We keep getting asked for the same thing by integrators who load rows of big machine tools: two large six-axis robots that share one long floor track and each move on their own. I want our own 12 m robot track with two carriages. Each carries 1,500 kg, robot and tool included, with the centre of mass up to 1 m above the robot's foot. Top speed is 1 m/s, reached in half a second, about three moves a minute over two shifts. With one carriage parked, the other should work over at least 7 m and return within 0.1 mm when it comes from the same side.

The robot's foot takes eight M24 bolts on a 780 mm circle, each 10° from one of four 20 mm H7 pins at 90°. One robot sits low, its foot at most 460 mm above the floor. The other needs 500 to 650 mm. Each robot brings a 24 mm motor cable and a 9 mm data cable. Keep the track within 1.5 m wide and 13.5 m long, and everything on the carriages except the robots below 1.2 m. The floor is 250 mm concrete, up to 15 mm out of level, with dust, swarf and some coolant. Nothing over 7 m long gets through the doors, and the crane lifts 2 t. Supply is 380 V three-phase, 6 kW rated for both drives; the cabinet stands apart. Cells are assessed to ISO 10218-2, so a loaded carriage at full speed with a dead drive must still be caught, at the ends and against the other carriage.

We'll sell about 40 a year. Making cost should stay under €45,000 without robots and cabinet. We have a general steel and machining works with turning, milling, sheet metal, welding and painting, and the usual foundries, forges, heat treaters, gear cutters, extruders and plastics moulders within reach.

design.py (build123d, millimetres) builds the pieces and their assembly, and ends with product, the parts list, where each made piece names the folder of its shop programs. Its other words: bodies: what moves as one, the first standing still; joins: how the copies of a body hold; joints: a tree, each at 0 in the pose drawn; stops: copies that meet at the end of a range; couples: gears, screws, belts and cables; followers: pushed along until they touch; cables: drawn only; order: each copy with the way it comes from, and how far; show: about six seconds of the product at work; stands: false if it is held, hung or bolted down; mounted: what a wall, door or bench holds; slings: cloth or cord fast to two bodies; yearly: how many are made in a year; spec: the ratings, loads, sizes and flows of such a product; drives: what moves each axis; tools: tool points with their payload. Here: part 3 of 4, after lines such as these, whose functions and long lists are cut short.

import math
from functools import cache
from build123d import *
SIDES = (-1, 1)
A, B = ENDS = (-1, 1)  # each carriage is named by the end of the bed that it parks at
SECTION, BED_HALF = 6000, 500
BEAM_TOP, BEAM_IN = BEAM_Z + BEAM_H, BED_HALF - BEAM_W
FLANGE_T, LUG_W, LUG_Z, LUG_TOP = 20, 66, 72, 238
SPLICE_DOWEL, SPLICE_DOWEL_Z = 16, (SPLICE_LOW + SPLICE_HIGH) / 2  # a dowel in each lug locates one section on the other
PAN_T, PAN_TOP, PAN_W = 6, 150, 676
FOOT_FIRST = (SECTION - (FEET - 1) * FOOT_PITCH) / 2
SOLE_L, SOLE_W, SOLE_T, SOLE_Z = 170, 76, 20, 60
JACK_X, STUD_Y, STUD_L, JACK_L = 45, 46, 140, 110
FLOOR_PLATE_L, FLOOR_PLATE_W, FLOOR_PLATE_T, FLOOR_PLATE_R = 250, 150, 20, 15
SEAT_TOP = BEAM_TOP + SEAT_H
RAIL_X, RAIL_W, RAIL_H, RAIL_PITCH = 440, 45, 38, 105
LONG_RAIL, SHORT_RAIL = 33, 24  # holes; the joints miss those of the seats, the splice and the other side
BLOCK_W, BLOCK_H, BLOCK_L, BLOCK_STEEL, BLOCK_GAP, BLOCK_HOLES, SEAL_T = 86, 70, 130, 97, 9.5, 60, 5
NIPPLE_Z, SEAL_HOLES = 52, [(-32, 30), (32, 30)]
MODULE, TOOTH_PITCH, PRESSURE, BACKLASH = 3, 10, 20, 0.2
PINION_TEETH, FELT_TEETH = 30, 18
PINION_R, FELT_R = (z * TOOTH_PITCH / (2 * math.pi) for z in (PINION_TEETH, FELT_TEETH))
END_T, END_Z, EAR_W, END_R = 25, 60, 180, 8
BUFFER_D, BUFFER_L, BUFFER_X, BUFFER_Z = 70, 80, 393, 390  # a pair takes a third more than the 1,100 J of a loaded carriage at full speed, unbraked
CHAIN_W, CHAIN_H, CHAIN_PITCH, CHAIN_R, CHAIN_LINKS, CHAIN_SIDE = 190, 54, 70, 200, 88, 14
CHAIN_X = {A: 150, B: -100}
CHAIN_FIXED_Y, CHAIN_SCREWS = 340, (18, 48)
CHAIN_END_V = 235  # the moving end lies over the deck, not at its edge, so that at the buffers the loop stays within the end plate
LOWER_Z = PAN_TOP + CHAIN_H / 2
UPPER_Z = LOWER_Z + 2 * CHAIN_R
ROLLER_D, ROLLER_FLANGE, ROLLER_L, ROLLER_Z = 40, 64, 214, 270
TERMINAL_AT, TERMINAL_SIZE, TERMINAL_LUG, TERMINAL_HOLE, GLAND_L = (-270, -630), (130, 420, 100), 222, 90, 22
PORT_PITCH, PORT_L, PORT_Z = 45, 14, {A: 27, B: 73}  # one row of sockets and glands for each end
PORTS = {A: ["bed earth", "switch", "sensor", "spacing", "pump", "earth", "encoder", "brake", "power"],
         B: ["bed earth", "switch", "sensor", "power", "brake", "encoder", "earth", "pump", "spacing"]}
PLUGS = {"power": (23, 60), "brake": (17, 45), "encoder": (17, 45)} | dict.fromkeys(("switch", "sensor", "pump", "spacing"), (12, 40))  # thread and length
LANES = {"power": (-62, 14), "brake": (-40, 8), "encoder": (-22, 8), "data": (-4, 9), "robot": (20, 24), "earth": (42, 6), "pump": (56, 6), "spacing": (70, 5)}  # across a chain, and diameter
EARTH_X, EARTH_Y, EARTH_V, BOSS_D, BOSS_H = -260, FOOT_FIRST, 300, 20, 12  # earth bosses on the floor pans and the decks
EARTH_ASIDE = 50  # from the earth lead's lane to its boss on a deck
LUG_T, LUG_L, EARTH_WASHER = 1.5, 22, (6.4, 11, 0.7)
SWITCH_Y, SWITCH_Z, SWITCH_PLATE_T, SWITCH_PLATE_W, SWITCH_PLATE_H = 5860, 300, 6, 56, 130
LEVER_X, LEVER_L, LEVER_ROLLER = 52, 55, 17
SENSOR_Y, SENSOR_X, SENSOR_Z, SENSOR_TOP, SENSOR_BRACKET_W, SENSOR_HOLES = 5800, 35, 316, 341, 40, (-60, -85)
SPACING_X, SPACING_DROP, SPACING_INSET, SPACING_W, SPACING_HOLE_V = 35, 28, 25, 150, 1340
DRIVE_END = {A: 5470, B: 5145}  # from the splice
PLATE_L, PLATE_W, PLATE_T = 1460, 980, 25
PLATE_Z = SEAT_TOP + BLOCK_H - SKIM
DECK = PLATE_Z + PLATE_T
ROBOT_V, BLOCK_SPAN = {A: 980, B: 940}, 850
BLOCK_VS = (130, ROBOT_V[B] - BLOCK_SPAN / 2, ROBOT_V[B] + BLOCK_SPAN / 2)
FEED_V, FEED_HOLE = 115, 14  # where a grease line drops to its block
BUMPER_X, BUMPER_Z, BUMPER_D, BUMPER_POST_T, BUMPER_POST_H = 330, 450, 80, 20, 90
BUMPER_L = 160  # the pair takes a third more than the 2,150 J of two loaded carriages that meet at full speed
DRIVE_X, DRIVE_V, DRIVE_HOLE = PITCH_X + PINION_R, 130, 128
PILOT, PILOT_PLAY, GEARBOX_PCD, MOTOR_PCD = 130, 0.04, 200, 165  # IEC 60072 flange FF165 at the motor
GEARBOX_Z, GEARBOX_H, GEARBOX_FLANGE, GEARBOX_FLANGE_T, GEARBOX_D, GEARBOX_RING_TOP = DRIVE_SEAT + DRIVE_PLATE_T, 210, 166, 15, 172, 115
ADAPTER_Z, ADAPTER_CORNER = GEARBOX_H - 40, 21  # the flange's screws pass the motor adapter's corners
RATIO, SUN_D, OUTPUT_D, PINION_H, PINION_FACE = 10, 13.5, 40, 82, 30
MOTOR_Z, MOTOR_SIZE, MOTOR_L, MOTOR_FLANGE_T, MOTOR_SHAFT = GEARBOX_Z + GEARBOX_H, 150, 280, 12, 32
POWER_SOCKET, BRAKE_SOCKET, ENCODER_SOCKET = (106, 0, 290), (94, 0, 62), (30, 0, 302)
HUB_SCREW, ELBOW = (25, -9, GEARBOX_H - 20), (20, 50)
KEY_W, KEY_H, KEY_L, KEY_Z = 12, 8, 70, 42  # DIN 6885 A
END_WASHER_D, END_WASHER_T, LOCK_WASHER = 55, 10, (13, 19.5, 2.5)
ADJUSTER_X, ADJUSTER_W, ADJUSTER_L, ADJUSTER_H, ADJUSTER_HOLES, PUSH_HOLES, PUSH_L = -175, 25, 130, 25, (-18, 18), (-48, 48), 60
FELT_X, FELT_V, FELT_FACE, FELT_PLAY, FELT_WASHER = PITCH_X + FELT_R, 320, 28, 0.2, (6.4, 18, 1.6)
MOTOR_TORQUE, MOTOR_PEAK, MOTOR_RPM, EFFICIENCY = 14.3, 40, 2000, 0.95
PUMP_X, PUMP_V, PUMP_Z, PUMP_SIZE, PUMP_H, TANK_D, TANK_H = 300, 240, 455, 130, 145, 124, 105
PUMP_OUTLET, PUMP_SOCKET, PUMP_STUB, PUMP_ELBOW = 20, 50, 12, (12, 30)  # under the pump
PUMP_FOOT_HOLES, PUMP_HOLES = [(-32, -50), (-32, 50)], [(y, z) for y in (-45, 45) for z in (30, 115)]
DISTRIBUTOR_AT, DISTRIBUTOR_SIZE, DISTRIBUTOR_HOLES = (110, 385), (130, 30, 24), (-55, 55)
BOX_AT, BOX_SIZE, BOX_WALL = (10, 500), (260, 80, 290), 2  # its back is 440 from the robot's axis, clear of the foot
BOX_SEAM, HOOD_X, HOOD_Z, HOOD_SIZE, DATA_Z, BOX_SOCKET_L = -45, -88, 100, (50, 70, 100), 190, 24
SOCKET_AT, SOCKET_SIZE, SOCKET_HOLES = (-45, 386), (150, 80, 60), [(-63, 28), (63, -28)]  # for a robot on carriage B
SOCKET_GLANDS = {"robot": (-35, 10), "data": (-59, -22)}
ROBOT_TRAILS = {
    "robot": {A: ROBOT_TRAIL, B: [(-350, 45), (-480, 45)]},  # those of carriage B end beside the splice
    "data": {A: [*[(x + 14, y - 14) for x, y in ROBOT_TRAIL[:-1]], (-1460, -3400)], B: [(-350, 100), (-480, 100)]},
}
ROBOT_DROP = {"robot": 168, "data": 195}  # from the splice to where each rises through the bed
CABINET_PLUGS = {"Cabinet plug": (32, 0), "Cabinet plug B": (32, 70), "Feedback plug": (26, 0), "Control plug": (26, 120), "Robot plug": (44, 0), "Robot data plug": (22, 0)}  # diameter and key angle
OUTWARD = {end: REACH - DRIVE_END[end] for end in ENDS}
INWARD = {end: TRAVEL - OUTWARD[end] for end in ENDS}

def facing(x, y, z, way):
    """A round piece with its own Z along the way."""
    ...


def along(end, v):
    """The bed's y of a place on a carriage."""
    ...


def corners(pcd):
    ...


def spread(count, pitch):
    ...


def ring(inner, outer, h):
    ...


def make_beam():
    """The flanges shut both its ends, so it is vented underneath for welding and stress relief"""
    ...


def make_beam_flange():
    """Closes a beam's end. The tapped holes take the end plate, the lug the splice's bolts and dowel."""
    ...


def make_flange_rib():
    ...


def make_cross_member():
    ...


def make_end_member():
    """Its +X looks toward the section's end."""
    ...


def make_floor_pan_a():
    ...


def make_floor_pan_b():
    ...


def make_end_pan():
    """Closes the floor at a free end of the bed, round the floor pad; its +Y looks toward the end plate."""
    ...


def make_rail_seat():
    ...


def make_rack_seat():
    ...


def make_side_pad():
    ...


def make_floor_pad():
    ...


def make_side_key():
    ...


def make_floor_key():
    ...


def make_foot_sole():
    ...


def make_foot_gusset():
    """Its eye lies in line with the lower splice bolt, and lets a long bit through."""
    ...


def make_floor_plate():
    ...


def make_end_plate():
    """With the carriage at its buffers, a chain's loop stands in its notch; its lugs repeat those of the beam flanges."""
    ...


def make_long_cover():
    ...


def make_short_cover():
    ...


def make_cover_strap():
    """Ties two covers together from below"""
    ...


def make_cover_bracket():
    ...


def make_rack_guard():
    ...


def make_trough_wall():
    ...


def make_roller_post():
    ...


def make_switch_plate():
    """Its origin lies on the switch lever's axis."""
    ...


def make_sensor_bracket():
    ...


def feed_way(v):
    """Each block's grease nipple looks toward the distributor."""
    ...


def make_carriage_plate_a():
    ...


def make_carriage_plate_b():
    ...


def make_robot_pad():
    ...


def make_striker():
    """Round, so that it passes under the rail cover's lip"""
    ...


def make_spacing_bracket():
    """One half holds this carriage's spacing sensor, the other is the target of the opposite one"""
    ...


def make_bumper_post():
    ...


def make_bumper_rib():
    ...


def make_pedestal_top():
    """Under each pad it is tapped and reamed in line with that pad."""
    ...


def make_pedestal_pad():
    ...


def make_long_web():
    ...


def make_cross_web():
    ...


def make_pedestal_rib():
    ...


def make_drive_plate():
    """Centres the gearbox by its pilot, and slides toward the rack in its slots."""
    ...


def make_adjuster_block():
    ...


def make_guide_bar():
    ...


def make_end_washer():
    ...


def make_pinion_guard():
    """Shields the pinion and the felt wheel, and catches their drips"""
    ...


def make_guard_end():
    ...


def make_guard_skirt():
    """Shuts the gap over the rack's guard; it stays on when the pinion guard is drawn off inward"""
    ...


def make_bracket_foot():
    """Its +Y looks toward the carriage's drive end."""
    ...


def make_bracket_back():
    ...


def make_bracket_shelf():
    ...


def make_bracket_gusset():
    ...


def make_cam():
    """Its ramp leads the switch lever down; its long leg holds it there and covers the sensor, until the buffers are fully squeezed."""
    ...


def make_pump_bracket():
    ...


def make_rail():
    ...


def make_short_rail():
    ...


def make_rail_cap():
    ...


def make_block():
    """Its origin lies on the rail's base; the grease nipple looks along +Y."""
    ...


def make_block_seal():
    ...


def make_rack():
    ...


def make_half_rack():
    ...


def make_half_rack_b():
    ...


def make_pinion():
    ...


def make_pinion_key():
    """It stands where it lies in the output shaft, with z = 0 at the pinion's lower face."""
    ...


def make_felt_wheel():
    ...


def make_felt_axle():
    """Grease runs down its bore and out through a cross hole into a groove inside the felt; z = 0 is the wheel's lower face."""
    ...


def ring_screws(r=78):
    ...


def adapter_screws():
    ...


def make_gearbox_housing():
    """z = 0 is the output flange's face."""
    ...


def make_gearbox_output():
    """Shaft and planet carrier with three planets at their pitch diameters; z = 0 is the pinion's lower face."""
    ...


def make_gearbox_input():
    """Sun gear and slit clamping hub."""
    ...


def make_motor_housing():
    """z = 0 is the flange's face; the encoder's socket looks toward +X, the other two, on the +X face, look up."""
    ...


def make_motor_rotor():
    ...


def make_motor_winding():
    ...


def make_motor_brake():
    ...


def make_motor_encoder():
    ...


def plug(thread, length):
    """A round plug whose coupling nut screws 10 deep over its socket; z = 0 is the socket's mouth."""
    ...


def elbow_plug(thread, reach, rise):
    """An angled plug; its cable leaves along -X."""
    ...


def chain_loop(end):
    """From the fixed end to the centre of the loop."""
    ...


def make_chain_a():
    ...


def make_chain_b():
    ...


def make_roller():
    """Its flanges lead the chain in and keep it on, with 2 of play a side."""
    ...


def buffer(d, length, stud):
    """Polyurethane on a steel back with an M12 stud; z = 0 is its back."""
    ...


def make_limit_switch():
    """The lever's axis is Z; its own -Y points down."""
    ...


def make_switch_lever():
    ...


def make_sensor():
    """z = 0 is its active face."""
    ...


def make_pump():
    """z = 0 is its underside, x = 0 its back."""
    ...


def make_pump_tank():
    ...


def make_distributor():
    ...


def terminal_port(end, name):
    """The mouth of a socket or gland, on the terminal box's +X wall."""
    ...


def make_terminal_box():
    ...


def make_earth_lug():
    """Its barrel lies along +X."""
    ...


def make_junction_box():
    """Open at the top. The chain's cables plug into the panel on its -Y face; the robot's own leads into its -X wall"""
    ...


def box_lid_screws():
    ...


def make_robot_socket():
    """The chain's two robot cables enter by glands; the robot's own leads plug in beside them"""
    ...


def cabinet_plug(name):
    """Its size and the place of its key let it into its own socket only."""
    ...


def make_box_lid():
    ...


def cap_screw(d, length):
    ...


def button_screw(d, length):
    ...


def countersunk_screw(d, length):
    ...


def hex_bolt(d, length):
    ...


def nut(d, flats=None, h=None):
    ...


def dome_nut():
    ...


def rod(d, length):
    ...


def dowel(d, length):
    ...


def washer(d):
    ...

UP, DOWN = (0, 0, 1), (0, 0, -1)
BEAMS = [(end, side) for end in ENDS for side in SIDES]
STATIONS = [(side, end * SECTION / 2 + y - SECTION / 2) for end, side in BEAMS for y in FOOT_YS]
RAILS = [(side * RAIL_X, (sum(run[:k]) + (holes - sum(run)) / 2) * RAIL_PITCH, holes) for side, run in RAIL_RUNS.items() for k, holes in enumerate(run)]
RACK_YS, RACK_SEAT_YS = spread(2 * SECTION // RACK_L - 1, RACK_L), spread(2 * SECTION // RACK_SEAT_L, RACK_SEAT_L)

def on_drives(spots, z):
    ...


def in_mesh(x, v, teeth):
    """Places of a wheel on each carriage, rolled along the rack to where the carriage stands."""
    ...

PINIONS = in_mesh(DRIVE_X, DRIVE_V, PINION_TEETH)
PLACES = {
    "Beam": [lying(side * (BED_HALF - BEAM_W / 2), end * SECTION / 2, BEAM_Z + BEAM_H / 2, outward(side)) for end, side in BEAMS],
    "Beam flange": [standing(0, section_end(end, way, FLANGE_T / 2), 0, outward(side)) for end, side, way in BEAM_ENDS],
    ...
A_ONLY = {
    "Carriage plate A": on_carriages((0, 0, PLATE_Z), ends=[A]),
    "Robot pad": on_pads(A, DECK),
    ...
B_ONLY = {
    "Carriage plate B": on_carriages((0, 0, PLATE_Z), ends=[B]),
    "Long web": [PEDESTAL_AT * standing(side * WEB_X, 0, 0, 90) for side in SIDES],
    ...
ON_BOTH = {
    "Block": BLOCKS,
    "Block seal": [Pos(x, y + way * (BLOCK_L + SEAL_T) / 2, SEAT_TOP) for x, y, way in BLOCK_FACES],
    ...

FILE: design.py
TURNING = {
    "Gearbox output": PINIONS,
    "Pinion key": PINIONS,
    "Pinion": PINIONS,
    "End washer": [place * Rot(180, 0, 0) for place in PINIONS],
    "Lock washer": [place * Rot(180, 0, 0) * Pos(0, 0, END_WASHER_T) for place in PINIONS],
    "Pinion screw": [place * Rot(180, 0, 0) * Pos(0, 0, END_WASHER_T + LOCK_WASHER[2]) for place in PINIONS],
    "Gearbox input": on_drives([(0, 0)], GEARBOX_Z),
    "Hub screw": [place * facing(*HUB_SCREW, (0, -1, 0)) for place in on_drives([(0, 0)], GEARBOX_Z)],
    "Motor rotor": on_drives([(0, 0)], MOTOR_Z),
    "Felt wheel": in_mesh(FELT_X, FELT_V, FELT_TEETH),
}
PLACES |= A_ONLY | B_ONLY | ON_BOTH | TURNING


def copies(name, piece):
    return [piece.moved(place) for place in PLACES[name]]


if __name__ == "__main__":
    assembly = Compound(children=[
        *copies("Beam", make_beam()),  # Beam
        *copies("Beam flange", make_beam_flange()),  # Beam flange
        *copies("Flange rib", make_flange_rib()),  # Flange rib
        *copies("Cross member", make_cross_member()),  # Cross member
        *copies("End member", make_end_member()),  # End member
        *copies("Floor pan A", make_floor_pan_a()),  # Floor pan A
        *copies("Floor pan B", make_floor_pan_b()),  # Floor pan B
        *copies("End pan", make_end_pan()),  # End pan
        *copies("End pan screw", button_screw(6, 8)),  # End pan screw
        *copies("Rail seat", make_rail_seat()),  # Rail seat
        *copies("Rack seat", make_rack_seat()),  # Rack seat
        *copies("Side pad", make_side_pad()),  # Side pad
        *copies("Floor pad", make_floor_pad()),  # Floor pad
        *copies("Foot sole", make_foot_sole()),  # Foot sole
        *copies("Foot gusset", make_foot_gusset()),  # Foot gusset
        *copies("Floor plate", make_floor_plate()),  # Floor plate
        *copies("Foot stud", rod(16, STUD_L)),  # Foot stud
        *copies("Stud washer", washer(16)),  # Stud washer
        *copies("Stud nut", nut(16)),  # Stud nut
        *copies("Jack bolt", hex_bolt(16, JACK_L)),  # Jack bolt
        *copies("Jack nut", nut(16)),  # Jack nut
        *copies("Splice dowel", dowel(SPLICE_DOWEL, 2 * FLANGE_T)),  # Splice dowel
        *copies("Splice bolt", cap_screw(16, 60)),  # Splice bolt
        *copies("Splice nut", nut(16)),  # Splice nut
        *copies("Side key", make_side_key()),  # Side key
        *copies("Floor key", make_floor_key()),  # Floor key
        *copies("Key screw", cap_screw(10, 20)),  # Key screw
        *copies("Rail", make_rail()),  # Rail

        *copies("Short rail", make_short_rail()),  # Short rail
        *copies("Rail screw", cap_screw(12, 35)),  # Rail screw
        *copies("Rail cap", make_rail_cap()),  # Rail cap
        *copies("Rack", make_rack()),  # Rack
        *copies("Half rack", make_half_rack()),  # Half rack
        *copies("Half rack B", make_half_rack_b()),  # Half rack B
        *copies("Rack screw", cap_screw(8, 30)),  # Rack screw
        *copies("Rack dowel", dowel(8, 40)),  # Rack dowel
        *copies("Rack guard", make_rack_guard()),  # Rack guard
        *copies("Rack guard screw", button_screw(6, 12)),  # Rack guard screw
        *copies("Trough wall", make_trough_wall()),  # Trough wall
        *copies("Trough screw", button_screw(6, 8)),  # Trough screw
        *copies("Roller post", make_roller_post()),  # Roller post
        *copies("Post screw", cap_screw(6, 10)),  # Post screw
        *copies("Roller", make_roller()),  # Roller
        *copies("Roller screw", button_screw(8, 16)),  # Roller screw
        *copies("Terminal box", make_terminal_box()),  # Terminal box
        *copies("Terminal screw", cap_screw(6, 10)),  # Terminal screw
        *copies("Box power plug", plug(*PLUGS["power"])),  # Box power plug
        *copies("Box brake plug", plug(*PLUGS["brake"])),  # Box brake plug
        *copies("Box encoder plug", plug(*PLUGS["encoder"])),  # Box encoder plug
        *copies("Box signal plug", plug(*PLUGS["switch"])),  # Box signal plug
        *copies("Bed boss", ring(6, BOSS_D, BOSS_H)),  # Bed boss
        *copies("Bed lug", make_earth_lug()),  # Bed lug
        *copies("Bed earth washer", ring(*EARTH_WASHER)),  # Bed earth washer
        *copies("Bed earth screw", cap_screw(6, 12)),  # Bed earth screw
        *copies("Switch plate", make_switch_plate()),  # Switch plate
        *copies("Switch plate screw", cap_screw(6, 16)),  # Switch plate screw
        *copies("Limit switch", make_limit_switch()),  # Limit switch
        *copies("Switch lever", make_switch_lever()),  # Switch lever
        *copies("Switch screw", cap_screw(5, 25)),  # Switch screw
        *copies("Sensor bracket", make_sensor_bracket()),  # Sensor bracket
        *copies("Sensor bracket screw", cap_screw(6, 12)),  # Sensor bracket screw
        *copies("Sensor", make_sensor()),  # Sensor
        *copies("Sensor nut", nut(18, 24, 4)),  # Sensor nut
        *copies("End plate", make_end_plate()),  # End plate
        *copies("End plate washer", washer(20)),  # End plate washer
        *copies("End plate bolt", cap_screw(20, 50)),  # End plate bolt
        *copies("End buffer", buffer(BUFFER_D, BUFFER_L, END_T + 12)),  # End buffer
        *copies("Buffer nut", dome_nut()),  # Buffer nut
        *copies("Cover bracket", make_cover_bracket()),  # Cover bracket
        *copies("Cover bracket screw", cap_screw(6, 16)),  # Cover bracket screw
        *copies("Long cover", make_long_cover()),  # Long cover
        *copies("Short cover", make_short_cover()),  # Short cover
        *copies("Cover screw", button_screw(6, 12)),  # Cover screw
        *copies("Cover strap", make_cover_strap()),  # Cover strap
        *copies("Cover top screw", button_screw(5, 8)),  # Cover top screw
        *copies("Chain A", make_chain_a()),  # Chain A
        *copies("Chain B", make_chain_b()),  # Chain B
        *copies("Fixed end screw", cap_screw(6, 60)),  # Fixed end screw
        *copies("Cabinet plug", cabinet_plug("Cabinet plug")),  # Cabinet plug
        *copies("Cabinet plug B", cabinet_plug("Cabinet plug B")),  # Cabinet plug B
        *copies("Feedback plug", cabinet_plug("Feedback plug")),  # Feedback plug
        *copies("Control plug", cabinet_plug("Control plug")),  # Control plug
        *copies("Robot plug", cabinet_plug("Robot plug")),  # Robot plug
        *copies("Robot data plug", cabinet_plug("Robot data plug")),  # Robot data plug
        *copies("Carriage plate A", make_carriage_plate_a()),  # Carriage plate A
        *copies("Robot pad", make_robot_pad()),  # Robot pad
        *copies("Bumper", buffer(BUMPER_D, BUMPER_L, BUMPER_POST_T - 2)),  # Bumper
        *copies("Junction box", make_junction_box()),  # Junction box
        *copies("Box screw", cap_screw(6, 12)),  # Box screw
        *copies("Box lid", make_box_lid()),  # Box lid
        *copies("Lid screw", button_screw(5, 10)),  # Lid screw
        *copies("Carriage plate B", make_carriage_plate_b()),  # Carriage plate B
        *copies("Long web", make_long_web()),  # Long web
        *copies("Cross web", make_cross_web()),  # Cross web
        *copies("Pedestal rib", make_pedestal_rib()),  # Pedestal rib
        *copies("Pedestal top", make_pedestal_top()),  # Pedestal top
        *copies("Pedestal pad", make_pedestal_pad()),  # Pedestal pad
        *copies("Robot socket", make_robot_socket()),  # Robot socket
        *copies("Socket screw", cap_screw(6, 70)),  # Socket screw
        *copies("Block", make_block()),  # Block
        *copies("Block seal", make_block_seal()),  # Block seal
        *copies("Seal screw", button_screw(4, 12)),  # Seal screw
        *copies("Block screw", cap_screw(10, 25)),  # Block screw
        *copies("Bumper post", make_bumper_post()),  # Bumper post
        *copies("Bumper rib", make_bumper_rib()),  # Bumper rib
        *copies("Striker", make_striker()),  # Striker
        *copies("Striker screw", countersunk_screw(8, 20)),  # Striker screw
        *copies("Spacing bracket", make_spacing_bracket()),  # Spacing bracket
        *copies("Spacing screw", cap_screw(6, 12)),  # Spacing screw
        *copies("Spacing sensor", make_sensor()),  # Spacing sensor
        *copies("Spacing nut", nut(18, 24, 4)),  # Spacing nut
        *copies("Drive plate", make_drive_plate()),  # Drive plate
        *copies("Drive washer", washer(10)),  # Drive washer
        *copies("Drive screw", cap_screw(10, 40)),  # Drive screw
        *copies("Adjuster block", make_adjuster_block()),  # Adjuster block
        *copies("Adjuster screw", cap_screw(10, 45)),  # Adjuster screw
        *copies("Push screw", hex_bolt(10, PUSH_L)),  # Push screw
        *copies("Push nut", nut(10)),  # Push nut
        *copies("Guide bar", make_guide_bar()),  # Guide bar
        *copies("Guide screw", cap_screw(10, 25)),  # Guide screw
        *copies("Gearbox housing", make_gearbox_housing()),  # Gearbox housing
        *copies("Output bearing", ring(55.06, 100, 21)),  # Output bearing
        *copies("Input bearing", ring(40.06, 80, 18)),  # Input bearing
        *copies("Ring gear screw", cap_screw(6, 30)),  # Ring gear screw
        *copies("Adapter screw", cap_screw(6, 10)),  # Adapter screw
        *copies("Gearbox screw", cap_screw(10, 30)),  # Gearbox screw
        *copies("Motor housing", make_motor_housing()),  # Motor housing
        *copies("Motor winding", make_motor_winding()),  # Motor winding
        *copies("Motor brake", make_motor_brake()),  # Motor brake
        *copies("Motor encoder", make_motor_encoder()),  # Motor encoder
        *copies("Front bearing", ring(35.06, 72, 17)),  # Front bearing
        *copies("Rear bearing", ring(30.06, 62, 16)),  # Rear bearing
        *copies("Motor screw", cap_screw(10, 30)),  # Motor screw
        *copies("Power plug", plug(*PLUGS["power"])),  # Power plug
        *copies("Brake plug", plug(*PLUGS["brake"])),  # Brake plug
        *copies("Encoder plug", elbow_plug(17, *ELBOW)),  # Encoder plug
        *copies("Felt axle", make_felt_axle()),  # Felt axle
        *copies("Felt washer", ring(*FELT_WASHER)),  # Felt washer
        *copies("Felt screw", cap_screw(6, 10)),  # Felt screw
        *copies("Pinion guard", make_pinion_guard()),  # Pinion guard
        *copies("Guard end", make_guard_end()),  # Guard end
        *copies("Guard skirt", make_guard_skirt()),  # Guard skirt
        *copies("Deck boss", ring(6, BOSS_D, BOSS_H)),  # Deck boss
        *copies("Deck lug", make_earth_lug()),  # Deck lug
        *copies("Deck earth washer", ring(*EARTH_WASHER)),  # Deck earth washer
        *copies("Deck earth screw", cap_screw(6, 12)),  # Deck earth screw
        *copies("Pinion guard screw", cap_screw(6, 12)),  # Pinion guard screw
        *copies("Bracket foot", make_bracket_foot()),  # Bracket foot
        *copies("Bracket back", make_bracket_back()),  # Bracket back
        *copies("Bracket shelf", make_bracket_shelf()),  # Bracket shelf
        *copies("Bracket gusset", make_bracket_gusset()),  # Bracket gusset
        *copies("Bracket screw", cap_screw(10, 30)),  # Bracket screw
        *copies("Moving end screw", cap_screw(6, 65)),  # Moving end screw
        *copies("Cam", make_cam()),  # Cam
        *copies("Cam washer", washer(6)),  # Cam washer
        *copies("Cam screw", cap_screw(6, 20)),  # Cam screw
        *copies("Pump bracket", make_pump_bracket()),  # Pump bracket
        *copies("Pump foot screw", cap_screw(8, 20)),  # Pump foot screw
        *copies("Pump", make_pump()),  # Pump
        *copies("Pump tank", make_pump_tank()),  # Pump tank
        *copies("Pump plug", elbow_plug(12, *PUMP_ELBOW)),  # Pump plug
        *copies("Pump screw", cap_screw(8, 20)),  # Pump screw
        *copies("Distributor", make_distributor()),  # Distributor
        *copies("Distributor screw", cap_screw(6, 35)),  # Distributor screw
        *copies("Gearbox output", make_gearbox_output()),  # Gearbox output
        *copies("Pinion key", make_pinion_key()),  # Pinion key
        *copies("Pinion", make_pinion()),  # Pinion
        *copies("End washer", make_end_washer()),  # End washer
        *copies("Lock washer", ring(*LOCK_WASHER)),  # Lock washer
        *copies("Pinion screw", hex_bolt(12, 35)),  # Pinion screw
        *copies("Gearbox input", make_gearbox_input()),  # Gearbox input
        *copies("Hub screw", cap_screw(8, 25)),  # Hub screw
        *copies("Motor rotor", make_motor_rotor()),  # Motor rotor
        *copies("Felt wheel", make_felt_wheel()),  # Felt wheel
    ])


def named(name, part=0, parts=1):
    """The names of a piece's copies, or of one of so many equal shares of them."""
    share = len(PLACES[name]) // parts
    return [f"{name}-{part * share + k + 1}" for k in range(share)]


def of(end, *pieces):
    """The copies of these pieces that belong to one end: its section, its carriage or its end plate."""
    own = A_ONLY if end == A else B_ONLY
    return [copy for name in pieces if name in own or name not in A_ONLY | B_ONLY for copy in (named(name) if name in own else named(name, ENDS.index(end), 2))]


def one(end, name):
    return of(end, name)[0]


def each(first, second, how):
    """Joins each copy of the first list to the one of the second that its turn falls on."""
    return [[copy, second[k * len(second) // len(first)], how] for k, copy in enumerate(first)]


def put(names, way=UP, travel=400):
    return {"put": names, "from": list(way), "travel": travel}


def slid(names, *path):
    return {"put": names, "path": [list(move) for move in path]}


def by_side(names, travel, inward=False):
    """Two steps: the first half of the copies from the rack side, the second half from the other."""
    half = len(names) // 2
    return [put(part, (-side if inward else side, 0, 0), travel) for side, part in zip(SIDES, (names[:half], names[half:]))]


def in_turn(names, way=UP, travel=400):
    """Two steps for copies that lie end to end."""
    return [put(names[0::2], way, travel), put(names[1::2], way, travel)]


def tapped(d, pitch, mouths, depth, way=UP):
    return [{"male": False, "d": d, "pitch": pitch, "from": list(p), "to": list(Vector(p) - Vector(way) * depth)} for p in mouths]


def threaded(d, pitch, start, stop):
    return [{"male": True, "d": d, "pitch": pitch, "from": list(start), "to": list(stop)}]


LETTER = {A: "A", B: "B"}
GREY, BLACK, LACQUER = "#cdd1cd paint", "blackened steel", "#b3a750 paint"
S235, S355, DC01, C45 = "mild steel S235", "structural steel S355", "steel DC01", "steel C45"
MADE = {
    (S355, GREY): ["Beam", "End plate", "Carriage plate A", "Carriage plate B", "Striker"],
    (S235, GREY): ["Beam flange", "Flange rib", "Cross member", "End member", "Floor pan A", "Floor pan B", "Foot sole", "Foot gusset", "Long cover", "Short cover", "Cover strap", "Cover bracket",
                   "Roller post", "Switch plate", "Sensor bracket", "Long web", "Cross web", "Pedestal rib", "Pedestal top", "Bumper post", "Bumper rib", "Bracket back",
                   "Bracket shelf", "Bracket gusset", "Cam", "Pump bracket", "Spacing bracket", "Bracket foot"],
    (DC01, GREY): ["Rack guard", "Trough wall", "Pinion guard", "Guard end", "Guard skirt", "End pan"],
    (S235, LACQUER): ["Rail seat", "Rack seat", "Side pad", "Floor pad", "Robot pad", "Pedestal pad"],  # machined faces under rust-preventive lacquer
    (S235, BLACK): ["Floor plate", "Side key", "Floor key"],
    (C45, BLACK): ["Drive plate", "Adjuster block", "Guide bar", "End washer"],
}
STANDARD = {
    "ISO4762 M5x25": ["Switch screw"], "ISO4762 M6x10": ["Post screw", "Terminal screw", "Felt screw"], "ISO4762 M6x12": ["Sensor bracket screw", "Box screw", "Pinion guard screw", "Spacing screw"],
    "ISO4762 M6x16": ["Switch plate screw", "Cover bracket screw"], "ISO4762 M6x20": ["Cam screw"], "ISO4762 M6x35": ["Distributor screw"], "ISO4762 M6x70": ["Socket screw"], "ISO10642 M8x20": ["Striker screw"],
    "ISO4762 M6x60": ["Fixed end screw"], "ISO4762 M6x65": ["Moving end screw"], "ISO4762 M8x20": ["Pump foot screw", "Pump screw"], "ISO4762 M8x25": ["Hub screw"], "ISO4762 M8x30": ["Rack screw"],
    "ISO4762 M10x20": ["Key screw"], "ISO4762 M10x25": ["Guide screw", "Block screw"], "ISO4762 M10x30": ["Gearbox screw", "Motor screw", "Bracket screw"],
    "ISO4762 M10x40": ["Drive screw"], "ISO4762 M10x45": ["Adjuster screw"], "ISO4017 M12x35": ["Pinion screw"], "ISO4762 M12x35": ["Rail screw"], "ISO4762 M16x60": ["Splice bolt"],
    "ISO4762 M20x50": ["End plate bolt"], f"ISO4017 M10x{PUSH_L}": ["Push screw"], f"ISO4017 M16x{JACK_L}": ["Jack bolt"], f"ROD M16x{STUD_L}": ["Foot stud"],
    "ISO4032 M10": ["Push nut"], "ISO4032 M16": ["Stud nut", "Jack nut", "Splice nut"], "ISO7089 M6": ["Cam washer"], "ISO7089 M10": ["Drive washer"], "ISO7089 M16": ["Stud washer"],
    "ISO7089 M20": ["End plate washer"], "ISO2338 8x40": ["Rack dowel"], "ISO2338 16x40": ["Splice dowel"],
}
PLATED = {"ISO7380 M4x12": ["Seal screw"], "ISO7380 M5x8": ["Cover top screw"], "ISO7380 M5x10": ["Lid screw"], "ISO7380 M6x8": ["Trough screw", "End pan screw"], "ISO7380 M6x12": ["Cover screw", "Rack guard screw"],
          "ISO7380 M8x16": ["Roller screw"], "DIN1587 M12": ["Buffer nut"], "ISO4762 M6x12": ["Bed earth screw", "Deck earth screw"]}
MOTOR = "AC servo motor 380 V 3 kW 2000 rpm, 150 frame, with 24 V holding brake and absolute encoder"
GEARBOX = "planetary gearbox 10:1, 5 arcmin, 40 mm output shaft, 380 Nm peak, for 8.5 kN radial and 2.8 kN axial load 94 mm below its flange"
SWITCH = "roller lever limit switch 24 V, two positive-break contacts, spring return"
PUMP = "electric grease pump 24 V 30 W with 1 litre tank"
RACK_SET = "helical rack and pinion set, module 3: hardened racks 29 x 29, ground 30-tooth pinion, felt lubricating wheel on its axle"
BOX = f"steel junction box {BOX_SIZE[0]} x {BOX_SIZE[1]} x {BOX_SIZE[2]}, IP65, with the robot's sockets"
CHAIN = f"closed cable chain {CHAIN_W} x {CHAIN_H}, R {CHAIN_R}, {CHAIN_LINKS} links, for long travel with sag on support rollers, with {len(LANES) - 1} separators in every second link, end brackets and strain-relief clamps"
EARTH_LUG = "earth cable lug 6 mm2 for M6, DIN 46234"
PLUG_TYPES = {"power": ("keyed power plug M23, 630 V 30 A", 130), "brake": ("keyed brake plug M17, 3 poles, 24 V 4 A", 60), "encoder": ("keyed signal plug M17, 12 poles", 50),
              "switch": ("keyed signal plug M12, 5 poles, 24 V 4 A", 25)}


def unit(name, finish, material, grams, threads=None):
    return {"bought": name, "finish": finish, "material": material, "grams": grams} | ({"threads": threads} if threads else {})


def plug_unit(kind):
    name, grams = PLUG_TYPES[kind]
    return unit(name, "nickel", "zinc", grams, tapped(PLUGS[kind][0], 1, [(0, 0, -10)], 10, DOWN))


pieces = {name: {"folder": name.lower().replace(" ", "_"), "material": material, "finish": finish} for (material, finish), names in MADE.items() for name in names}
pieces["Foot sole"]["threads"] = tapped(16, 2, [(JACK_X - SOLE_W / 2, 0, SOLE_T)], SOLE_T)
pieces["Floor plate"]["threads"] = tapped(16, 2, [(JACK_X - FLOOR_PLATE_W / 2, side * STUD_Y, FLOOR_PLATE_T) for side in SIDES], FLOOR_PLATE_T)
pieces |= {name: {"bought": standard, "finish": BLACK} for standard, names in STANDARD.items() for name in names}
pieces |= {name: {"bought": standard, "finish": "zinc steel"} for standard, names in PLATED.items() for name in names}
pieces |= {
    **{name: unit(f"profile rail, size 45, {holes * RAIL_PITCH} long, hardened and ground", "steel", "hardened shaft steel", 1090 * holes) for name, holes in (("Rail", LONG_RAIL), ("Short rail", SHORT_RAIL))},
    "Rail cap": unit("rail hole cap C12", "#1f8f55 plastic", "acetal (POM)", 2),
    "Block": unit("ball runner block, size 45, narrow, light preload", "steel", "bearing steel 100Cr6", 2650,
                  tapped(10, 1.5, [(x, y, BLOCK_H) for x in spread(2, BLOCK_HOLES) for y in spread(2, BLOCK_HOLES)], 17)
                  + [thread for way in ENDS for thread in tapped(4, 0.7, [(x, way * BLOCK_L / 2, z) for x, z in SEAL_HOLES], 10, (0, way, 0))]),
    "Block seal": unit("end wiper for a size 45 runner block", "#b3261e plastic", "acetal (POM)", 25),
    "Rack": unit(RACK_SET, BLACK, C45, 5900),
    **dict.fromkeys(("Half rack", "Half rack B"), unit(RACK_SET, BLACK, C45, 2860)),
    "Pinion": unit(RACK_SET, "steel", "case-hardening steel 16MnCr5", 2200),
    "Pinion key": unit(f"parallel key DIN 6885 A {KEY_W} x {KEY_H} x {KEY_L}", "steel", C45, 51),
    "Lock washer": unit("wedge-locking washer pair M12, DIN 25201", "zinc steel", C45, 3),
    "Felt wheel": unit(RACK_SET, "#d8d2bd felt", "felt", 40),
    "Felt axle": unit(RACK_SET, "steel", C45, 190, threaded(12, 1.75, (0, 0, PLATE_Z - SEAT_TOP), (0, 0, PLATE_Z - SEAT_TOP + 18)) + tapped(6, 1, [(0, 0, -FELT_PLAY)], 11, DOWN)),
    "Felt washer": unit("large washer M6, ISO 7093", "zinc steel", S235, 3),
    "Gearbox housing": unit(GEARBOX, "zinc steel", C45, 12500, tapped(10, 1.5, [(x, y, GEARBOX_H) for x, y in corners(MOTOR_PCD)], 24) + tapped(6, 1, [(x, y, GEARBOX_RING_TOP) for x, y in ring_screws()], 35)
                            + tapped(6, 1, [(x, y, ADAPTER_Z) for x, y in adapter_screws()], 12, DOWN)),
    "Gearbox output": unit(GEARBOX, "steel", "alloy steel 42CrMo4", 5500, tapped(12, 1.75, [(0, 0, 1)], 31, DOWN)),
    "Gearbox input": unit(GEARBOX, "steel", "alloy steel 42CrMo4", 1150, tapped(8, 1.25, [(HUB_SCREW[0], 1, HUB_SCREW[2])], 20, (0, -1, 0))),
    "Ring gear screw": unit(GEARBOX, BLACK, "bolt steel 23MnB4", 9, threaded(6, 1, (0, 0, 0), (0, 0, -30))),
    "Adapter screw": unit(GEARBOX, BLACK, "bolt steel 23MnB4", 5, threaded(6, 1, (0, 0, 0), (0, 0, -10))),
    "Output bearing": unit(GEARBOX, "steel", "bearing steel 100Cr6", 700),
    "Input bearing": unit(GEARBOX, "steel", "bearing steel 100Cr6", 370),
    "Motor housing": unit(MOTOR, "#45474b paint", "aluminium A380", 6000, [t for (x, y, z), d in ((POWER_SOCKET, 23), (BRAKE_SOCKET, 17)) for t in threaded(d, 1, (x, y, z), (x, y, z - 10))]
                          + threaded(17, 1, ENCODER_SOCKET, Vector(ENCODER_SOCKET) - Vector(10, 0, 0))),
    "Motor winding": unit(MOTOR, "copper", "copper", 6800),
    "Motor rotor": unit(MOTOR, "steel", C45, 5200),
    "Motor brake": unit(MOTOR, "steel", C45, 2000),
    "Motor encoder": unit(MOTOR, "black plastic", "PA6-GF30", 250),
    "Front bearing": unit(MOTOR, "steel", "bearing steel 100Cr6", 290),
    "Rear bearing": unit(MOTOR, "steel", "bearing steel 100Cr6", 200),
    **dict.fromkeys(("Power plug", "Box power plug"), plug_unit("power")),
    **dict.fromkeys(("Brake plug", "Box brake plug"), plug_unit("brake")),
    **dict.fromkeys(("Encoder plug", "Box encoder plug"), plug_unit("encoder")),
    "Box signal plug": plug_unit("switch"),
    "Cabinet plug": unit("motor plug M27, 4 poles, 630 V 30 A, key at 0 degrees", "nickel", "zinc", 160),
    "Cabinet plug B": unit("motor plug M27, 4 poles, 630 V 30 A, key at 70 degrees", "nickel", "zinc", 160),
    "Feedback plug": unit("signal plug M23, 17 poles, key at 0 degrees", "nickel", "zinc", 110),
    "Control plug": unit("signal plug M23, 28 poles, 24 V, key at 120 degrees", "nickel", "zinc", 110),
    "Robot plug": unit("keyed robot motor plug M40, 24 poles, 630 V 30 A", "nickel", "zinc", 380),
    "Robot data plug": unit("keyed robot data plug M17, 17 poles", "nickel", "zinc", 70),
    "Robot socket": unit("socket housing 150 x 80 x 60, IP65, with a robot's motor and data sockets and two cable glands", GREY, "aluminium A380", 900),
    "Chain A": unit(CHAIN, "#333338 plastic", "PA6-GF30", 251 * CHAIN_LINKS),
    "Chain B": unit(CHAIN, "#333338 plastic", "PA6-GF30", 262 * CHAIN_LINKS),
    "Roller": unit(f"flanged support roller {ROLLER_D} x {ROLLER_L} on a fixed axle, tapped M8", "#f0f0ec plastic", "acetal (POM)", 520,
                   tapped(8, 1.25, [(0, 0, ROLLER_L / 2)], 16) + tapped(8, 1.25, [(0, 0, -ROLLER_L / 2)], 16, DOWN)),
    "End buffer": unit(f"polyurethane buffer {BUFFER_D} x {BUFFER_L}, 740 J over 44 mm, stud M12", "#e0203c rubber", "TPU", 440, threaded(12, 1.75, (0, 0, 0), (0, 0, -END_T - 12))),
    "Bumper": unit(f"cellular polyurethane buffer {BUMPER_D} x {BUMPER_L}, 1440 J over 120 mm, stud M12", "black rubber", "TPU", 670, threaded(12, 1.75, (0, 0, 0), (0, 0, 2 - BUMPER_POST_T))),
    "Limit switch": unit(SWITCH, "#b9b7a6 paint", "zinc", 260),
    "Switch lever": unit(SWITCH, "zinc steel", "stainless steel 304", 50),
    "Sensor": unit("inductive proximity sensor M18, 24 V, 8 mm range", "#26262a plastic", "brass C360", 70, threaded(18, 1, (0, 0, -10), (0, 0, -52))),
    "Spacing sensor": unit("laser distance switch M18, 24 V, range 1 m, output open when near", "#26262a plastic", "brass C360", 70, threaded(18, 1, (0, 0, -10), (0, 0, -52))),
    **dict.fromkeys(("Sensor nut", "Spacing nut"), unit("sensor nut M18 x 1", "nickel", "brass C360", 8, tapped(18, 1, [(0, 0, 4)], 4))),
    "Pump": unit(PUMP, "#3c465c paint", "aluminium A380", 4200, tapped(8, 1.25, [(0, y, z) for y, z in PUMP_HOLES], 16, (-1, 0, 0))
                 + threaded(12, 1, (PUMP_SOCKET, 0, -PUMP_STUB), (PUMP_SOCKET, 0, 10 - PUMP_STUB))),
    "Pump plug": unit("keyed angled plug M12, 24 V 4 A", "black plastic", "PA6-GF30", 20, tapped(12, 1, [(0, 0, -10)], 10, DOWN)),
    "Pump tank": unit(PUMP, "#e9e6e4 plastic", "PC", 300),
    "Distributor": unit("progressive grease distributor, one inlet, 7 outlets", "zinc steel", "free-cutting steel 11SMnPb30", 700),
    "Terminal box": unit("terminal box 130 x 420 x 100, IP65, 500 V 32 A, with earth bar, 14 keyed sockets and 8 cable glands", GREY, "aluminium A380", 4200,
                         [t for end in ENDS for name, (d, _) in PLUGS.items() for t in threaded(d, 1, terminal_port(end, name), terminal_port(end, name) - Vector(10, 0, 0))]),
    # The earth bosses are capped for painting, so that each lug lies on bare stainless steel
    **dict.fromkeys(("Bed boss", "Deck boss"), unit(f"weld-on earth boss {BOSS_D} x {BOSS_H}, tapped M6", "steel", "stainless steel 304", 27, tapped(6, 1, [(0, 0, BOSS_H)], BOSS_H))),
    **dict.fromkeys(("Bed earth washer", "Deck earth washer"), unit("serrated lock washer M6, DIN 6798 A", "zinc steel", "spring steel", 0.3)),
    "Bed lug": unit(EARTH_LUG, "tin", "copper", 4),
    "Deck lug": unit(EARTH_LUG, "tin", "copper", 4),
    "Junction box": unit(BOX, "zinc steel", "galvanised steel DX51D", 4600, tapped(5, 0.8, [(x, y, BOX_SIZE[2] - BOX_WALL) for x, y in box_lid_screws()], 14)),
    "Box lid": unit(BOX, "#2a2a2c paint", "galvanised steel DX51D", 330),
}

PINION_PARTS = ["Gearbox output", "Pinion key", "Pinion", "End washer", "Lock washer", "Pinion screw"]
bodies, joints, stops, couples, followers, drives, joins = {"bed": []}, [], [], [], [], [], []
for end in ENDS:
    tag, other = LETTER[end], -end
    carriage, pinion, rotor, felt, lever = (f"{part} {tag}" for part in ("carriage", "pinion", "rotor", "felt", "lever"))
    bodies |= {carriage: of(end, *A_ONLY, *B_ONLY, *ON_BOTH), pinion: of(end, *PINION_PARTS), rotor: of(end, "Motor rotor", "Gearbox input", "Hub screw"),
               felt: of(end, "Felt wheel"), lever: of(end, "Switch lever")}
    drive_axis = [DRIVE_X, along(end, DRIVE_V), DECK]
    joints += [
        {"name": tag, "type": "slide", "on": "bed", "moves": carriage, "at": [0, along(end, ROBOT_V[end]), PLATE_Z], "axis": [0, 1, 0], "range": sorted([end * OUTWARD[end], other * INWARD[end]]),
         "after": {LETTER[other]: other * OUTWARD[other]}},
        {"name": pinion, "type": "hinge", "on": carriage, "moves": pinion, "at": drive_axis, "axis": list(UP)},
        {"name": rotor, "type": "hinge", "on": carriage, "moves": rotor, "at": drive_axis, "axis": list(UP)},
        {"name": felt, "type": "hinge", "on": carriage, "moves": felt, "at": [FELT_X, along(end, FELT_V), SEAT_TOP], "axis": list(UP)},
        {"name": lever, "type": "hinge", "on": "bed", "moves": lever, "at": [BEAM_IN - LEVER_X, end * SWITCH_Y, SWITCH_Z], "axis": [other, 0, 0], "range": [0, 70]},
    ]
    stops += [{"joint": tag, "at": end * OUTWARD[end], "between": [one(end, "Striker"), one(end, "End buffer")]},
              {"joint": tag, "at": other * INWARD[end], "between": ["Bumper-1", one(A, "Bumper post")][::end]}]
    rack_under = f"Rack-{1 + min(range(len(RACK_YS)), key=lambda k: abs(RACK_YS[k] - along(end, DRIVE_V)))}"
    couples += [
        {"follows": pinion, "drive": tag, "ratio": 360 / (PINION_TEETH * TOOTH_PITCH), "between": [one(end, "Pinion"), rack_under], "unit": True},
        {"follows": rotor, "drive": pinion, "ratio": RATIO, "between": [one(end, "Gearbox input"), one(end, "Gearbox output")], "unit": True},
        {"follows": felt, "drive": tag, "ratio": 360 / (FELT_TEETH * TOOTH_PITCH), "between": [one(end, "Felt wheel"), rack_under], "unit": True},
    ]
    followers += [{"joint": lever, "between": [one(end, "Switch lever"), one(end, "Cam")], "toward": -1}]
    thrust = RATIO * EFFICIENCY * 1000 / PINION_R
    drives += [{"joint": tag, "by": [one(end, "Motor housing"), one(end, "Motor rotor")], "rated": round(MOTOR_TORQUE * thrust), "peak": round(MOTOR_PEAK * thrust),
                "speed": MOTOR_RPM / 60 / RATIO * PINION_TEETH * TOOTH_PITCH, "brake": True}]

    # Fillet welds (MAG) of the section, the carriage, the chain bracket and the pinion guard
    beams, plate = of(end, "Beam"), of(end, "Carriage plate A", "Carriage plate B")
    for name in ("Beam flange", "Flange rib", "Rail seat", "Side pad", "Foot sole", "Foot gusset"):
        joins += each(of(end, name), beams, "weld")
    joins += each(of(end, "Flange rib"), of(end, "Beam flange"), "weld") + each(of(end, "Foot gusset"), of(end, "Foot sole"), "weld")
    joins += each(of(end, "Rack seat"), beams[:1], "weld") + each(of(end, "Floor pad"), of(end, "End member"), "weld")
    joins += [[member, beam, "weld"] for member in of(end, "Cross member", "End member") for beam in beams]
    joins += each(of(end, "Cross member", "Bed boss"), [f"Floor pan {tag}-1"], "weld")
    joins += each(of(end, "Bumper post", "Bumper rib", "Robot pad", "Long web", "Cross web", "Pedestal rib", "Deck boss"), plate, "weld") + each(of(end, "Bumper rib"), of(end, "Bumper post"), "weld")
    joins += each(of(end, "Bracket gusset", "Bracket shelf"), of(end, "Bracket back"), "weld") + each(of(end, "Bracket gusset"), of(end, "Bracket shelf"), "weld")
    joins += each(of(end, "Bracket back", "Bracket gusset"), of(end, "Bracket foot"), "weld")
    joins += each(of(end, "Guard end"), of(end, "Pinion guard"), "weld")
    joins += [[one(end, "Motor rotor"), one(end, "Gearbox input"), "clamp"], [one(end, "Pinion"), one(end, "Gearbox output"), "press"]]
joins += each(of(B, "Long web", "Cross web", "Pedestal rib", "Pedestal pad"), ["Pedestal top-1"], "weld")
rails = {LONG_RAIL: iter(named("Rail")), SHORT_RAIL: iter(named("Short rail"))}
joins += each(named("Rail cap"), [name for _, _, holes in RAILS for name in [next(rails[holes])] * holes], "press") + each(named("Rack dowel"), named("Rack seat"), "press")
joins += [[pin, flange, "press"] for end in ENDS for pin, flange in zip(named("Splice dowel"), of(end, "Beam flange")[ENDS.index(-end)::2])]


def section_steps(end):
    beams, tag = of(end, "Beam"), LETTER[end]
    flanges, ribs = of(end, "Beam flange"), of(end, "Flange rib")
    return [put(beams), put(of(end, "Cross member", "End member")),
            *[put(flanges[k::2], (0, way, 0), 100) for k, way in enumerate(ENDS)], *by_side(ribs, 100),
            *by_side(of(end, "Foot sole"), 100), *by_side(of(end, "Foot gusset"), 100), *by_side(of(end, "Side pad"), 60, inward=True),
            put([f"Floor pan {tag}-1", *of(end, "Floor pad")]), put(of(end, "Bed boss")), *in_turn(of(end, "Rail seat")), *in_turn(of(end, "Rack seat"))]


def foot_steps(group, by_splice):
    """The two feet that stand behind the splice bolts' heads get their screws after the splice, so that a long bit passes through their eyes."""
    def there(name):
        return [copy for k, (_, y) in enumerate(STATIONS) if (y == FOOT_FIRST) == by_splice for copy in named(name, k, len(STATIONS))]

    return [{"group": group, "steps": [put(there("Jack bolt")), put(there("Jack nut"), DOWN, 80)]}, put([f"@{group}"], travel=80),
            put(there("Foot stud"), travel=150), put(there("Stud washer"), travel=80), put(there("Stud nut"), travel=80)]


def carriage_steps(end):
    """The welded carriage, with what hangs under it."""
    guard = f"guard {LETTER[end]}"
    seat_steps = [put(of(A, "Robot pad"))] if end == A else [put(of(B, name)) for name in ("Long web", "Cross web", "Pedestal rib", "Pedestal top", "Pedestal pad")]
    return [put(of(end, "Carriage plate A", "Carriage plate B")), put(of(end, "Bumper post", "Deck boss")), put(of(end, "Bumper rib")), *seat_steps,
            *[put(of(end, name), DOWN, 120) for name in ("Felt axle", "Felt wheel", "Felt washer", "Felt screw", "Guard skirt", "Spacing bracket", "Spacing screw")],
            put(of(end, "Spacing sensor"), (0, -end, 0), 80), put(of(end, "Spacing nut")[:1], (0, -end, 0), 40), slid(of(end, "Spacing nut")[1:], (0, end * 45, 0), (0, 0, -60)),
            {"group": guard, "steps": [put(of(end, "Pinion guard")), put(of(end, "Guard end"), (-1, 0, 0), 150)]}, put([f"@{guard}"], (1, 0, 0), 900), put(of(end, "Pinion guard screw"), DOWN, 130)]


def drive_steps(end):
    gearbox = of(end, "Gearbox housing", "Gearbox output", "Gearbox input", "Output bearing", "Input bearing", "Ring gear screw", "Adapter screw")
    motor = of(end, "Motor housing", "Motor winding", "Motor rotor", "Motor brake", "Motor encoder", "Front bearing", "Rear bearing")
    return [put(gearbox), put(of(end, "Drive plate"), DOWN, 160), put(of(end, "Gearbox screw"), travel=230),
            put(of(end, "Pinion key"), PINIONS[ENDS.index(end)].x_axis.direction, 40), *[put(of(end, name), DOWN, 100) for name in ("Pinion", "End washer", "Lock washer", "Pinion screw")],
            put(motor, travel=100), put(of(end, "Motor screw"), travel=330), put(of(end, "Hub screw"), (0, -1, 0), 100)]


def fitting_steps(end):
    tag, out = LETTER[end], (0, end, 0)
    return [
        {"group": f"blocks {tag}", "steps": [put(of(end, "Block")), *[put(named(name, 2 * ENDS.index(end) + k, 4), (0, way, 0), 30) for name in ("Block seal", "Seal screw") for k, way in enumerate(ENDS)]]},
        put([f"@blocks {tag}"], out, SECTION - DRIVE_END[end] + PLATE_L + 100),
        {"group": f"carriage {tag}", "steps": carriage_steps(end)}, slid([f"@carriage {tag}"], (8, 0, 0), (0, 0, 500)), put(of(end, "Block screw"), travel=250),
        {"group": f"drive {tag}", "steps": drive_steps(end)}, slid([f"@drive {tag}"], (8, 0, 0), (0, 0, 400)),
        put(of(end, "Guide bar", "Adjuster block"), travel=60), put(of(end, "Guide screw", "Adjuster screw", "Drive washer"), travel=60), put(of(end, "Drive screw"), travel=60),
        {"group": f"push screws {tag}", "steps": [put(of(end, "Push screw")), put(of(end, "Push nut"), (-1, 0, 0), 60)]}, put([f"@push screws {tag}"], (1, 0, 0), 80),
        put(of(end, "Pump bracket", "Distributor", "Deck lug", "Robot socket")), put(of(end, "Deck earth washer"), travel=60),
        put(of(end, "Pump foot screw", "Distributor screw", "Deck earth screw", "Socket screw"), travel=80), put(of(end, "Pump", "Pump tank")), put(of(end, "Pump screw"), (-1, 0, 0), 40),
        slid(of(end, "Pump plug"), (0, 0, -11), (0, end * 120, 0), (0, 0, 60)),
        {"group": f"chain bracket {tag}", "steps": [put(of(end, name), way) for name, way in (("Bracket foot", UP), ("Bracket back", UP), ("Bracket gusset", out), ("Bracket shelf", UP))]},
        put([f"@chain bracket {tag}"], travel=100), put(of(end, "Bracket screw"), travel=160),
        put(of(end, "Cam", "Striker"), out, 200), put(of(end, "Cam washer", "Striker screw"), out, 50), put(of(end, "Cam screw"), out, 50),
        put(of(end, "Power plug", "Brake plug"), travel=30), put(of(end, "Encoder plug"), (1, 0, 0), 20),
        put(of(end, "Switch plate", "Sensor bracket"), (-1, 0, 0), 60), put(of(end, "Switch plate screw", "Sensor bracket screw"), (-1, 0, 0), 60),
        put(of(end, "Limit switch", "Switch lever"), (-1, 0, 0), 80), put(of(end, "Switch screw"), (-1, 0, 0), 60),
        put(of(end, "Sensor"), travel=100), put(named("Sensor nut")[ENDS.index(end):2:2], travel=50), slid(named("Sensor nut")[2 + ENDS.index(end)::2], (0, 0, -45), (-100, 0, 0)),
    ]

def end_plate_steps(end):
    tag, out, back = LETTER[end], (0, end, 0), (0, -end, 0)
    aside = [put(of(end, "End plate")), put(of(end, "End buffer", "Cover bracket"), back, 50), put(of(end, "Buffer nut"), out, 40), put(of(end, "Cover bracket screw"), back, 60)]
    return [{"group": f"end plate {tag}", "steps": aside}, put([f"@end plate {tag}"], out, 150), put(of(end, "End plate washer"), out, 50), put(of(end, "End plate bolt"), out, 60)]


def covers_of(side):
    """Each kind of cover has two copies on a beam."""
    return [copy for name in ("Long cover", "Short cover") for k, beam in enumerate(BEAMS) if beam[1] == side for copy in named(name, k, len(BEAMS))]


# Screws on the carriages, except the earth screws, are set with medium threadlocker.
# Sections and carriages are straightened and stress-relieved at 600 C between welding and machining.
# The racks are set for pitch with a companion rack and screwed down; only then are they and their seats drilled and reamed together for the dowels.
order = [
    put(named("Floor plate")),
    *[step for end in ENDS for step in ({"group": f"section {LETTER[end]}", "steps": section_steps(end)}, put([f"@section {LETTER[end]}"]))],
    *foot_steps("jacks", False),
    *[slid(named(name, k, 2), (0, reach, 0), (side * 120, 0, 0)) for name, reach in (("Splice dowel", 42), ("Splice bolt", 62), ("Splice nut", -22)) for k, side in enumerate(SIDES)],
    *foot_steps("last jacks", True),
    put(named("Side key") + named("Floor key") + named("Terminal box") + named("Bed lug")), put(named("Bed earth washer"), travel=120),
    *[slid(of(end, "End pan"), (0, 0, 20), (0, end * 250, 0)) for end in ENDS],
    put(named("Terminal screw") + named("Bed earth screw") + named("End pan screw"), travel=120),
    *by_side(named("Key screw")[:8], 40, inward=True), put(named("Key screw")[8:], travel=40),
    put([copy for kind in ("power", "brake", "encoder", "signal") for copy in named(f"Box {kind} plug")], (1, 0, 0), 30),
    *in_turn(named("Rail") + named("Short rail")), put(named("Rail screw"), travel=60), put(named("Rail cap"), travel=20),
    *in_turn(named("Rack")), put(named("Half rack") + named("Half rack B")), put(named("Rack screw"), travel=60), put(named("Rack dowel"), travel=60), put(named("Rack guard")), put(named("Rack guard screw"), travel=60),
    {"group": "rollers", "steps": [put(named("Roller")), *[put(named("Roller post")[k::2], (side, 0, 0), 40) for k, side in enumerate(SIDES)], *by_side(named("Roller screw"), 30)]},
    put(["@rollers"]), *[slid(named("Trough wall", k, 4), (-side * 10, 0, 0), (0, 0, 400)) for k, (_, side) in enumerate(BEAMS)],
    put(named("Trough screw") + named("Post screw"), travel=160),
    *fitting_steps(A), *fitting_steps(B),
    put(named("Bumper"), (0, -1, 0), 50), put(named("Junction box")), put(named("Box screw"), travel=300), put(named("Box lid"), travel=40), put(named("Lid screw"), travel=40),
    *[put(covers_of(side), (side, 0, 0), 200) for side in SIDES], *by_side(named("Cover screw"), 40), *end_plate_steps(A), *end_plate_steps(B),
    *[slid(named("Cover strap", k, 2), (0, 0, -19), (-side * 63, 0, 0), (0, 0, 30)) for k, side in enumerate(SIDES)], put(named("Cover top screw"), travel=20),
    {"put": ["Chain A-1", "Chain B-1"], "in_place": "threaded"}, put(named("Fixed end screw") + named("Moving end screw"), travel=80), put([copy for name in CABINET_PLUGS for copy in named(name)], (-1, 0, 0), 150),
]


def lead(d, finish, route, bend=3.2):
    """A cable or pipe through corners (body, point), each rounded to so many diameters, as far as its legs allow."""
    points = [Vector(p) for _, p in route]
    through = [[route[0][0], points[0], (points[1] - points[0]).normalized()]]
    for k, (body, _) in enumerate(route[1:-1], 1):
        before, after = points[k] - points[k - 1], points[k + 1] - points[k]
        room = min(before.length * (0.9 if k == 1 else 0.48), after.length * (0.9 if k == len(route) - 2 else 0.48))
        back = min(room, max(bend * d * math.tan(math.radians(before.get_angle(after) / 2)), 6 * d if points[k].Z < d else 0))
        through += [[body, points[k] - before.normalized() * back, before.normalized()], [body, points[k] + after.normalized() * back, after.normalized()]] if back > 0.1 else [[body, points[k], after.normalized()]]
    through.append([route[-1][0], points[-1], (points[-1] - points[-2]).normalized()])
    return {"d": d, "finish": finish, "through": [[body, [round(c, 2) for c in p], [round(c, 3) for c in way]] for body, p, way in through]}


def on_bed(*points):
    return [("bed", p) for p in points]


def on_deck(end, *spots):
    return [(f"carriage {LETTER[end]}", (x, along(end, v), z)) for x, v, z in spots]


def through_chain(end, d, finish, lane, start, finish_at, bend=3.2):
    """From the bed's corners into the fixed end, round the loop in its lane, and out over the carriage's corners."""
    x, loop = CHAIN_X[end] + lane, end * (CHAIN_FIXED_Y + chain_loop(end))
    cable = lead(d, finish, on_bed(*start, (x, end * CHAIN_FIXED_Y, LOWER_Z)))
    for turn in (math.radians(a) for a in range(0, 181, 45)):
        cable["through"].append(["bed", [x, loop + end * CHAIN_R * math.sin(turn), LOWER_Z + CHAIN_R * (1 - math.cos(turn))], [0, end * math.cos(turn), math.sin(turn)]])
    cable["through"] += lead(d, finish, on_deck(end, (x, CHAIN_END_V, UPPER_Z), *finish_at), bend)["through"]
    return cable


def from_box(end, name):
    """A lead's first corners: out of its plug or gland, and into its own lane toward the splice."""
    x, y, z = Vector(*TERMINAL_AT, PAN_TOP) + terminal_port(end, name)
    return [(x + (PLUGS[name][1] if name in PLUGS else 0), y, z), (-118 + 12 * PORTS[end].index(name), y, z)]


def carriage_cables(end):
    """The track's own leads; chain A's make a U-turn to the terminal box, chain B's run straight on. Motor B is wired like motor A"""
    power, brake = [(DRIVE_X + x, DRIVE_V, MOTOR_Z + z + PLUGS[name][1]) for (x, _, z), name in ((POWER_SOCKET, "power"), (BRAKE_SOCKET, "brake"))]
    encoder = (DRIVE_X + ENCODER_SOCKET[0] + ELBOW[0], DRIVE_V, MOTOR_Z + ENCODER_SOCKET[2] + ELBOW[1])
    pump = (PUMP_X + PUMP_SOCKET, PUMP_V - PUMP_ELBOW[1], PUMP_Z - PUMP_STUB - PUMP_ELBOW[0])
    lane_x = {name: CHAIN_X[end] + lane for name, (lane, _) in LANES.items()}
    lug = (lane_x["earth"] - EARTH_ASIDE + LUG_L, EARTH_V, DECK + BOSS_H + 4)
    # The spacing sensor's lead lies on the deck: under the robot's foot on A, through the pedestal's windows on B
    flat, sensor_x, sensor_z = DECK + LANES["spacing"][1] / 2, -end * SPACING_X, PLATE_Z - SPACING_DROP
    deck = {A: [(220, 270), (220, 440), (160, 580), (sensor_x, 1250)], B: [(38, 270), (38, 445), (CHAIN_X[B], 600), (CHAIN_X[B], 1260)]}[end]
    spacing = [*[(x, v, flat) for x, v in deck], (sensor_x, SPACING_HOLE_V, flat + 6), (sensor_x, SPACING_HOLE_V, sensor_z), (sensor_x, PLATE_L - 70, sensor_z)]
    result = []
    for name, turn, leaves, finish_at in (
        ("power", -255, 330, [(-70, 290, 800), (-70, 250, 1050), (*power[:2], 1050), power]),
        ("brake", -235, 280, [(lane_x["brake"], 280, 670), (-95, 200, 720), (-95, 200, 830), (*brake[:2], 830), brake]),
        ("encoder", -220, 280, [(lane_x["encoder"], 280, 660), (lane_x["encoder"], 130, 660), (-140, 70, 720), (-160, 60, 1030), (*encoder[:2], 1030), encoder]),
        ("earth", -120, EARTH_V, [(lane_x["earth"], *lug[1:]), lug]),
        ("pump", -105, 290, [(lane_x["pump"], 290, pump[2]), (225, 140, pump[2]), (pump[0], 140, pump[2]), pump]),
        ("spacing", -90, 270, spacing),
    ):
        (lane, d), first = LANES[name], from_box(end, name)
        x, (px, _, pz) = lane_x[name], first[-1]
        start = [(px, turn, pz), (x, turn, LOWER_Z)] if end == A else [(px, -250, pz), (x, 0, pz), (x, 200, LOWER_Z)]
        result.append(through_chain(end, d, EARTH if name == "earth" else CABLE, lane, first + start, [(x, leaves, UPPER_Z), *finish_at], 10 if name in ("power", "brake", "encoder") else 3.2))
    return result


def robot_cables(end):
    """A robot's motor and data cables: from the floor through the chain, to the junction box on A and the socket housing on B."""
    result = []
    for name, z, reach in (("robot", HOOD_Z, HOOD_SIZE[1]), ("data", DATA_Z, BOX_SOCKET_L)):
        lane, d = LANES[name]
        x, drop = CHAIN_X[end] + lane, end * ROBOT_DROP[name]
        if end == A:
            mouth = (BOX_AT[0] + HOOD_X, BOX_AT[1] - BOX_SIZE[1] / 2 - reach, DECK + z)
            finish_at = [(x, 340, UPPER_Z), (mouth[0], 285, mouth[2]), mouth] if name == "robot" else [(x, 255, UPPER_Z), (x, 300, 605), (x, 370, 605), (mouth[0], 380, mouth[2]), mouth]
        else:
            gland = [at + by for at, by in zip(SOCKET_AT, SOCKET_GLANDS[name])]
            finish_at = [(*gland, UPPER_Z), (*gland, DECK + SOCKET_SIZE[2] + PORT_L)]
        result.append(through_chain(end, d, CABLE, lane, [*[(*p, d / 2) for p in ROBOT_TRAILS[name][end][::-1]], (x, drop, d / 2), (x, drop, LOWER_Z)], finish_at))
    return result


def earth_lead(end):
    """From the terminal box's earth bar to the boss on a section's floor pan."""
    first, y, z = from_box(end, "bed earth"), end * EARTH_Y, PAN_TOP + BOSS_H + 4
    px, _, pz = first[-1]
    way = [(px, y, pz), (-190, y, z)] if end == A else [(px, -300, pz), (-190, -200, pz), (-190, y, z)]
    return lead(LANES["earth"][1], EARTH, on_bed(*first, *way, (EARTH_X + LUG_L, y, z)))


def switch_cables(end):
    """Down from switch and sensor, along the plain beam, and across the floor pan."""
    result = []
    for k, (name, x, y, z) in enumerate((("switch", BEAM_IN - SWITCH_PLATE_T - 20, SWITCH_Y, SWITCH_Z - 102), ("sensor", BEAM_IN - SENSOR_X, SENSOR_Y, SENSOR_TOP - 70))):
        first, low, cross = from_box(end, name), PAN_TOP + 3 + 6 * (end == B), {A: -285, B: -255}[end] - 10 * k
        px, _, pz = first[-1]
        result.append(lead(5, GREY_CABLE, on_bed((x, end * y, z), (x, end * y, low), (x, cross, low), (px, cross, low), (px, cross - 70, pz), *first[::-1])))
    return result


def grease_lines(end):
    """Copper pipe 4 mm: pump to distributor, and from its outlets to the six blocks and the felt wheel."""
    (dx, dv), z, outlet_x = DISTRIBUTOR_AT, DECK + DISTRIBUTOR_SIZE[2] / 2, PUMP_X + PUMP_OUTLET
    outlets, low, nipple_z = [dx + x for x in spread(4, 24)], DECK + 8, SEAT_TOP + NIPPLE_Z
    routes = [[(outlet_x, PUMP_V, PUMP_Z - PUMP_STUB), (outlet_x, PUMP_V, z + 8), (outlet_x, dv, z + 8), (dx + 110, dv, z), (dx + DISTRIBUTOR_SIZE[0] / 2, dv, z)],
              [(outlets[1], dv - 27, z), (outlets[1], FELT_V, z), (FELT_X, FELT_V, z), (FELT_X, FELT_V, PLATE_Z + 18)]]
    for side, v, outlet, way, lane in ((-1, 0, 0, -1, 340), (1, 0, 3, -1, 335), (-1, 1, 0, 1, 432), (1, 1, 3, 1, 432), (-1, 2, 1, 1, 445), (1, 2, 2, 1, 445)):
        block = BLOCK_VS[v]
        feed, x = block + feed_way(block) * FEED_V, side * RAIL_X
        routes.append([(outlets[outlet], dv + way * 27, z), (outlets[outlet], lane, z), (side * 398, lane, low), (side * 398, feed, low), (x, feed, low), (x, feed, nipple_z),
                       (x, block + feed_way(block) * (BLOCK_L / 2 + 18), nipple_z)])
    return [lead(4, "copper", on_deck(end, *route)) for route in routes]
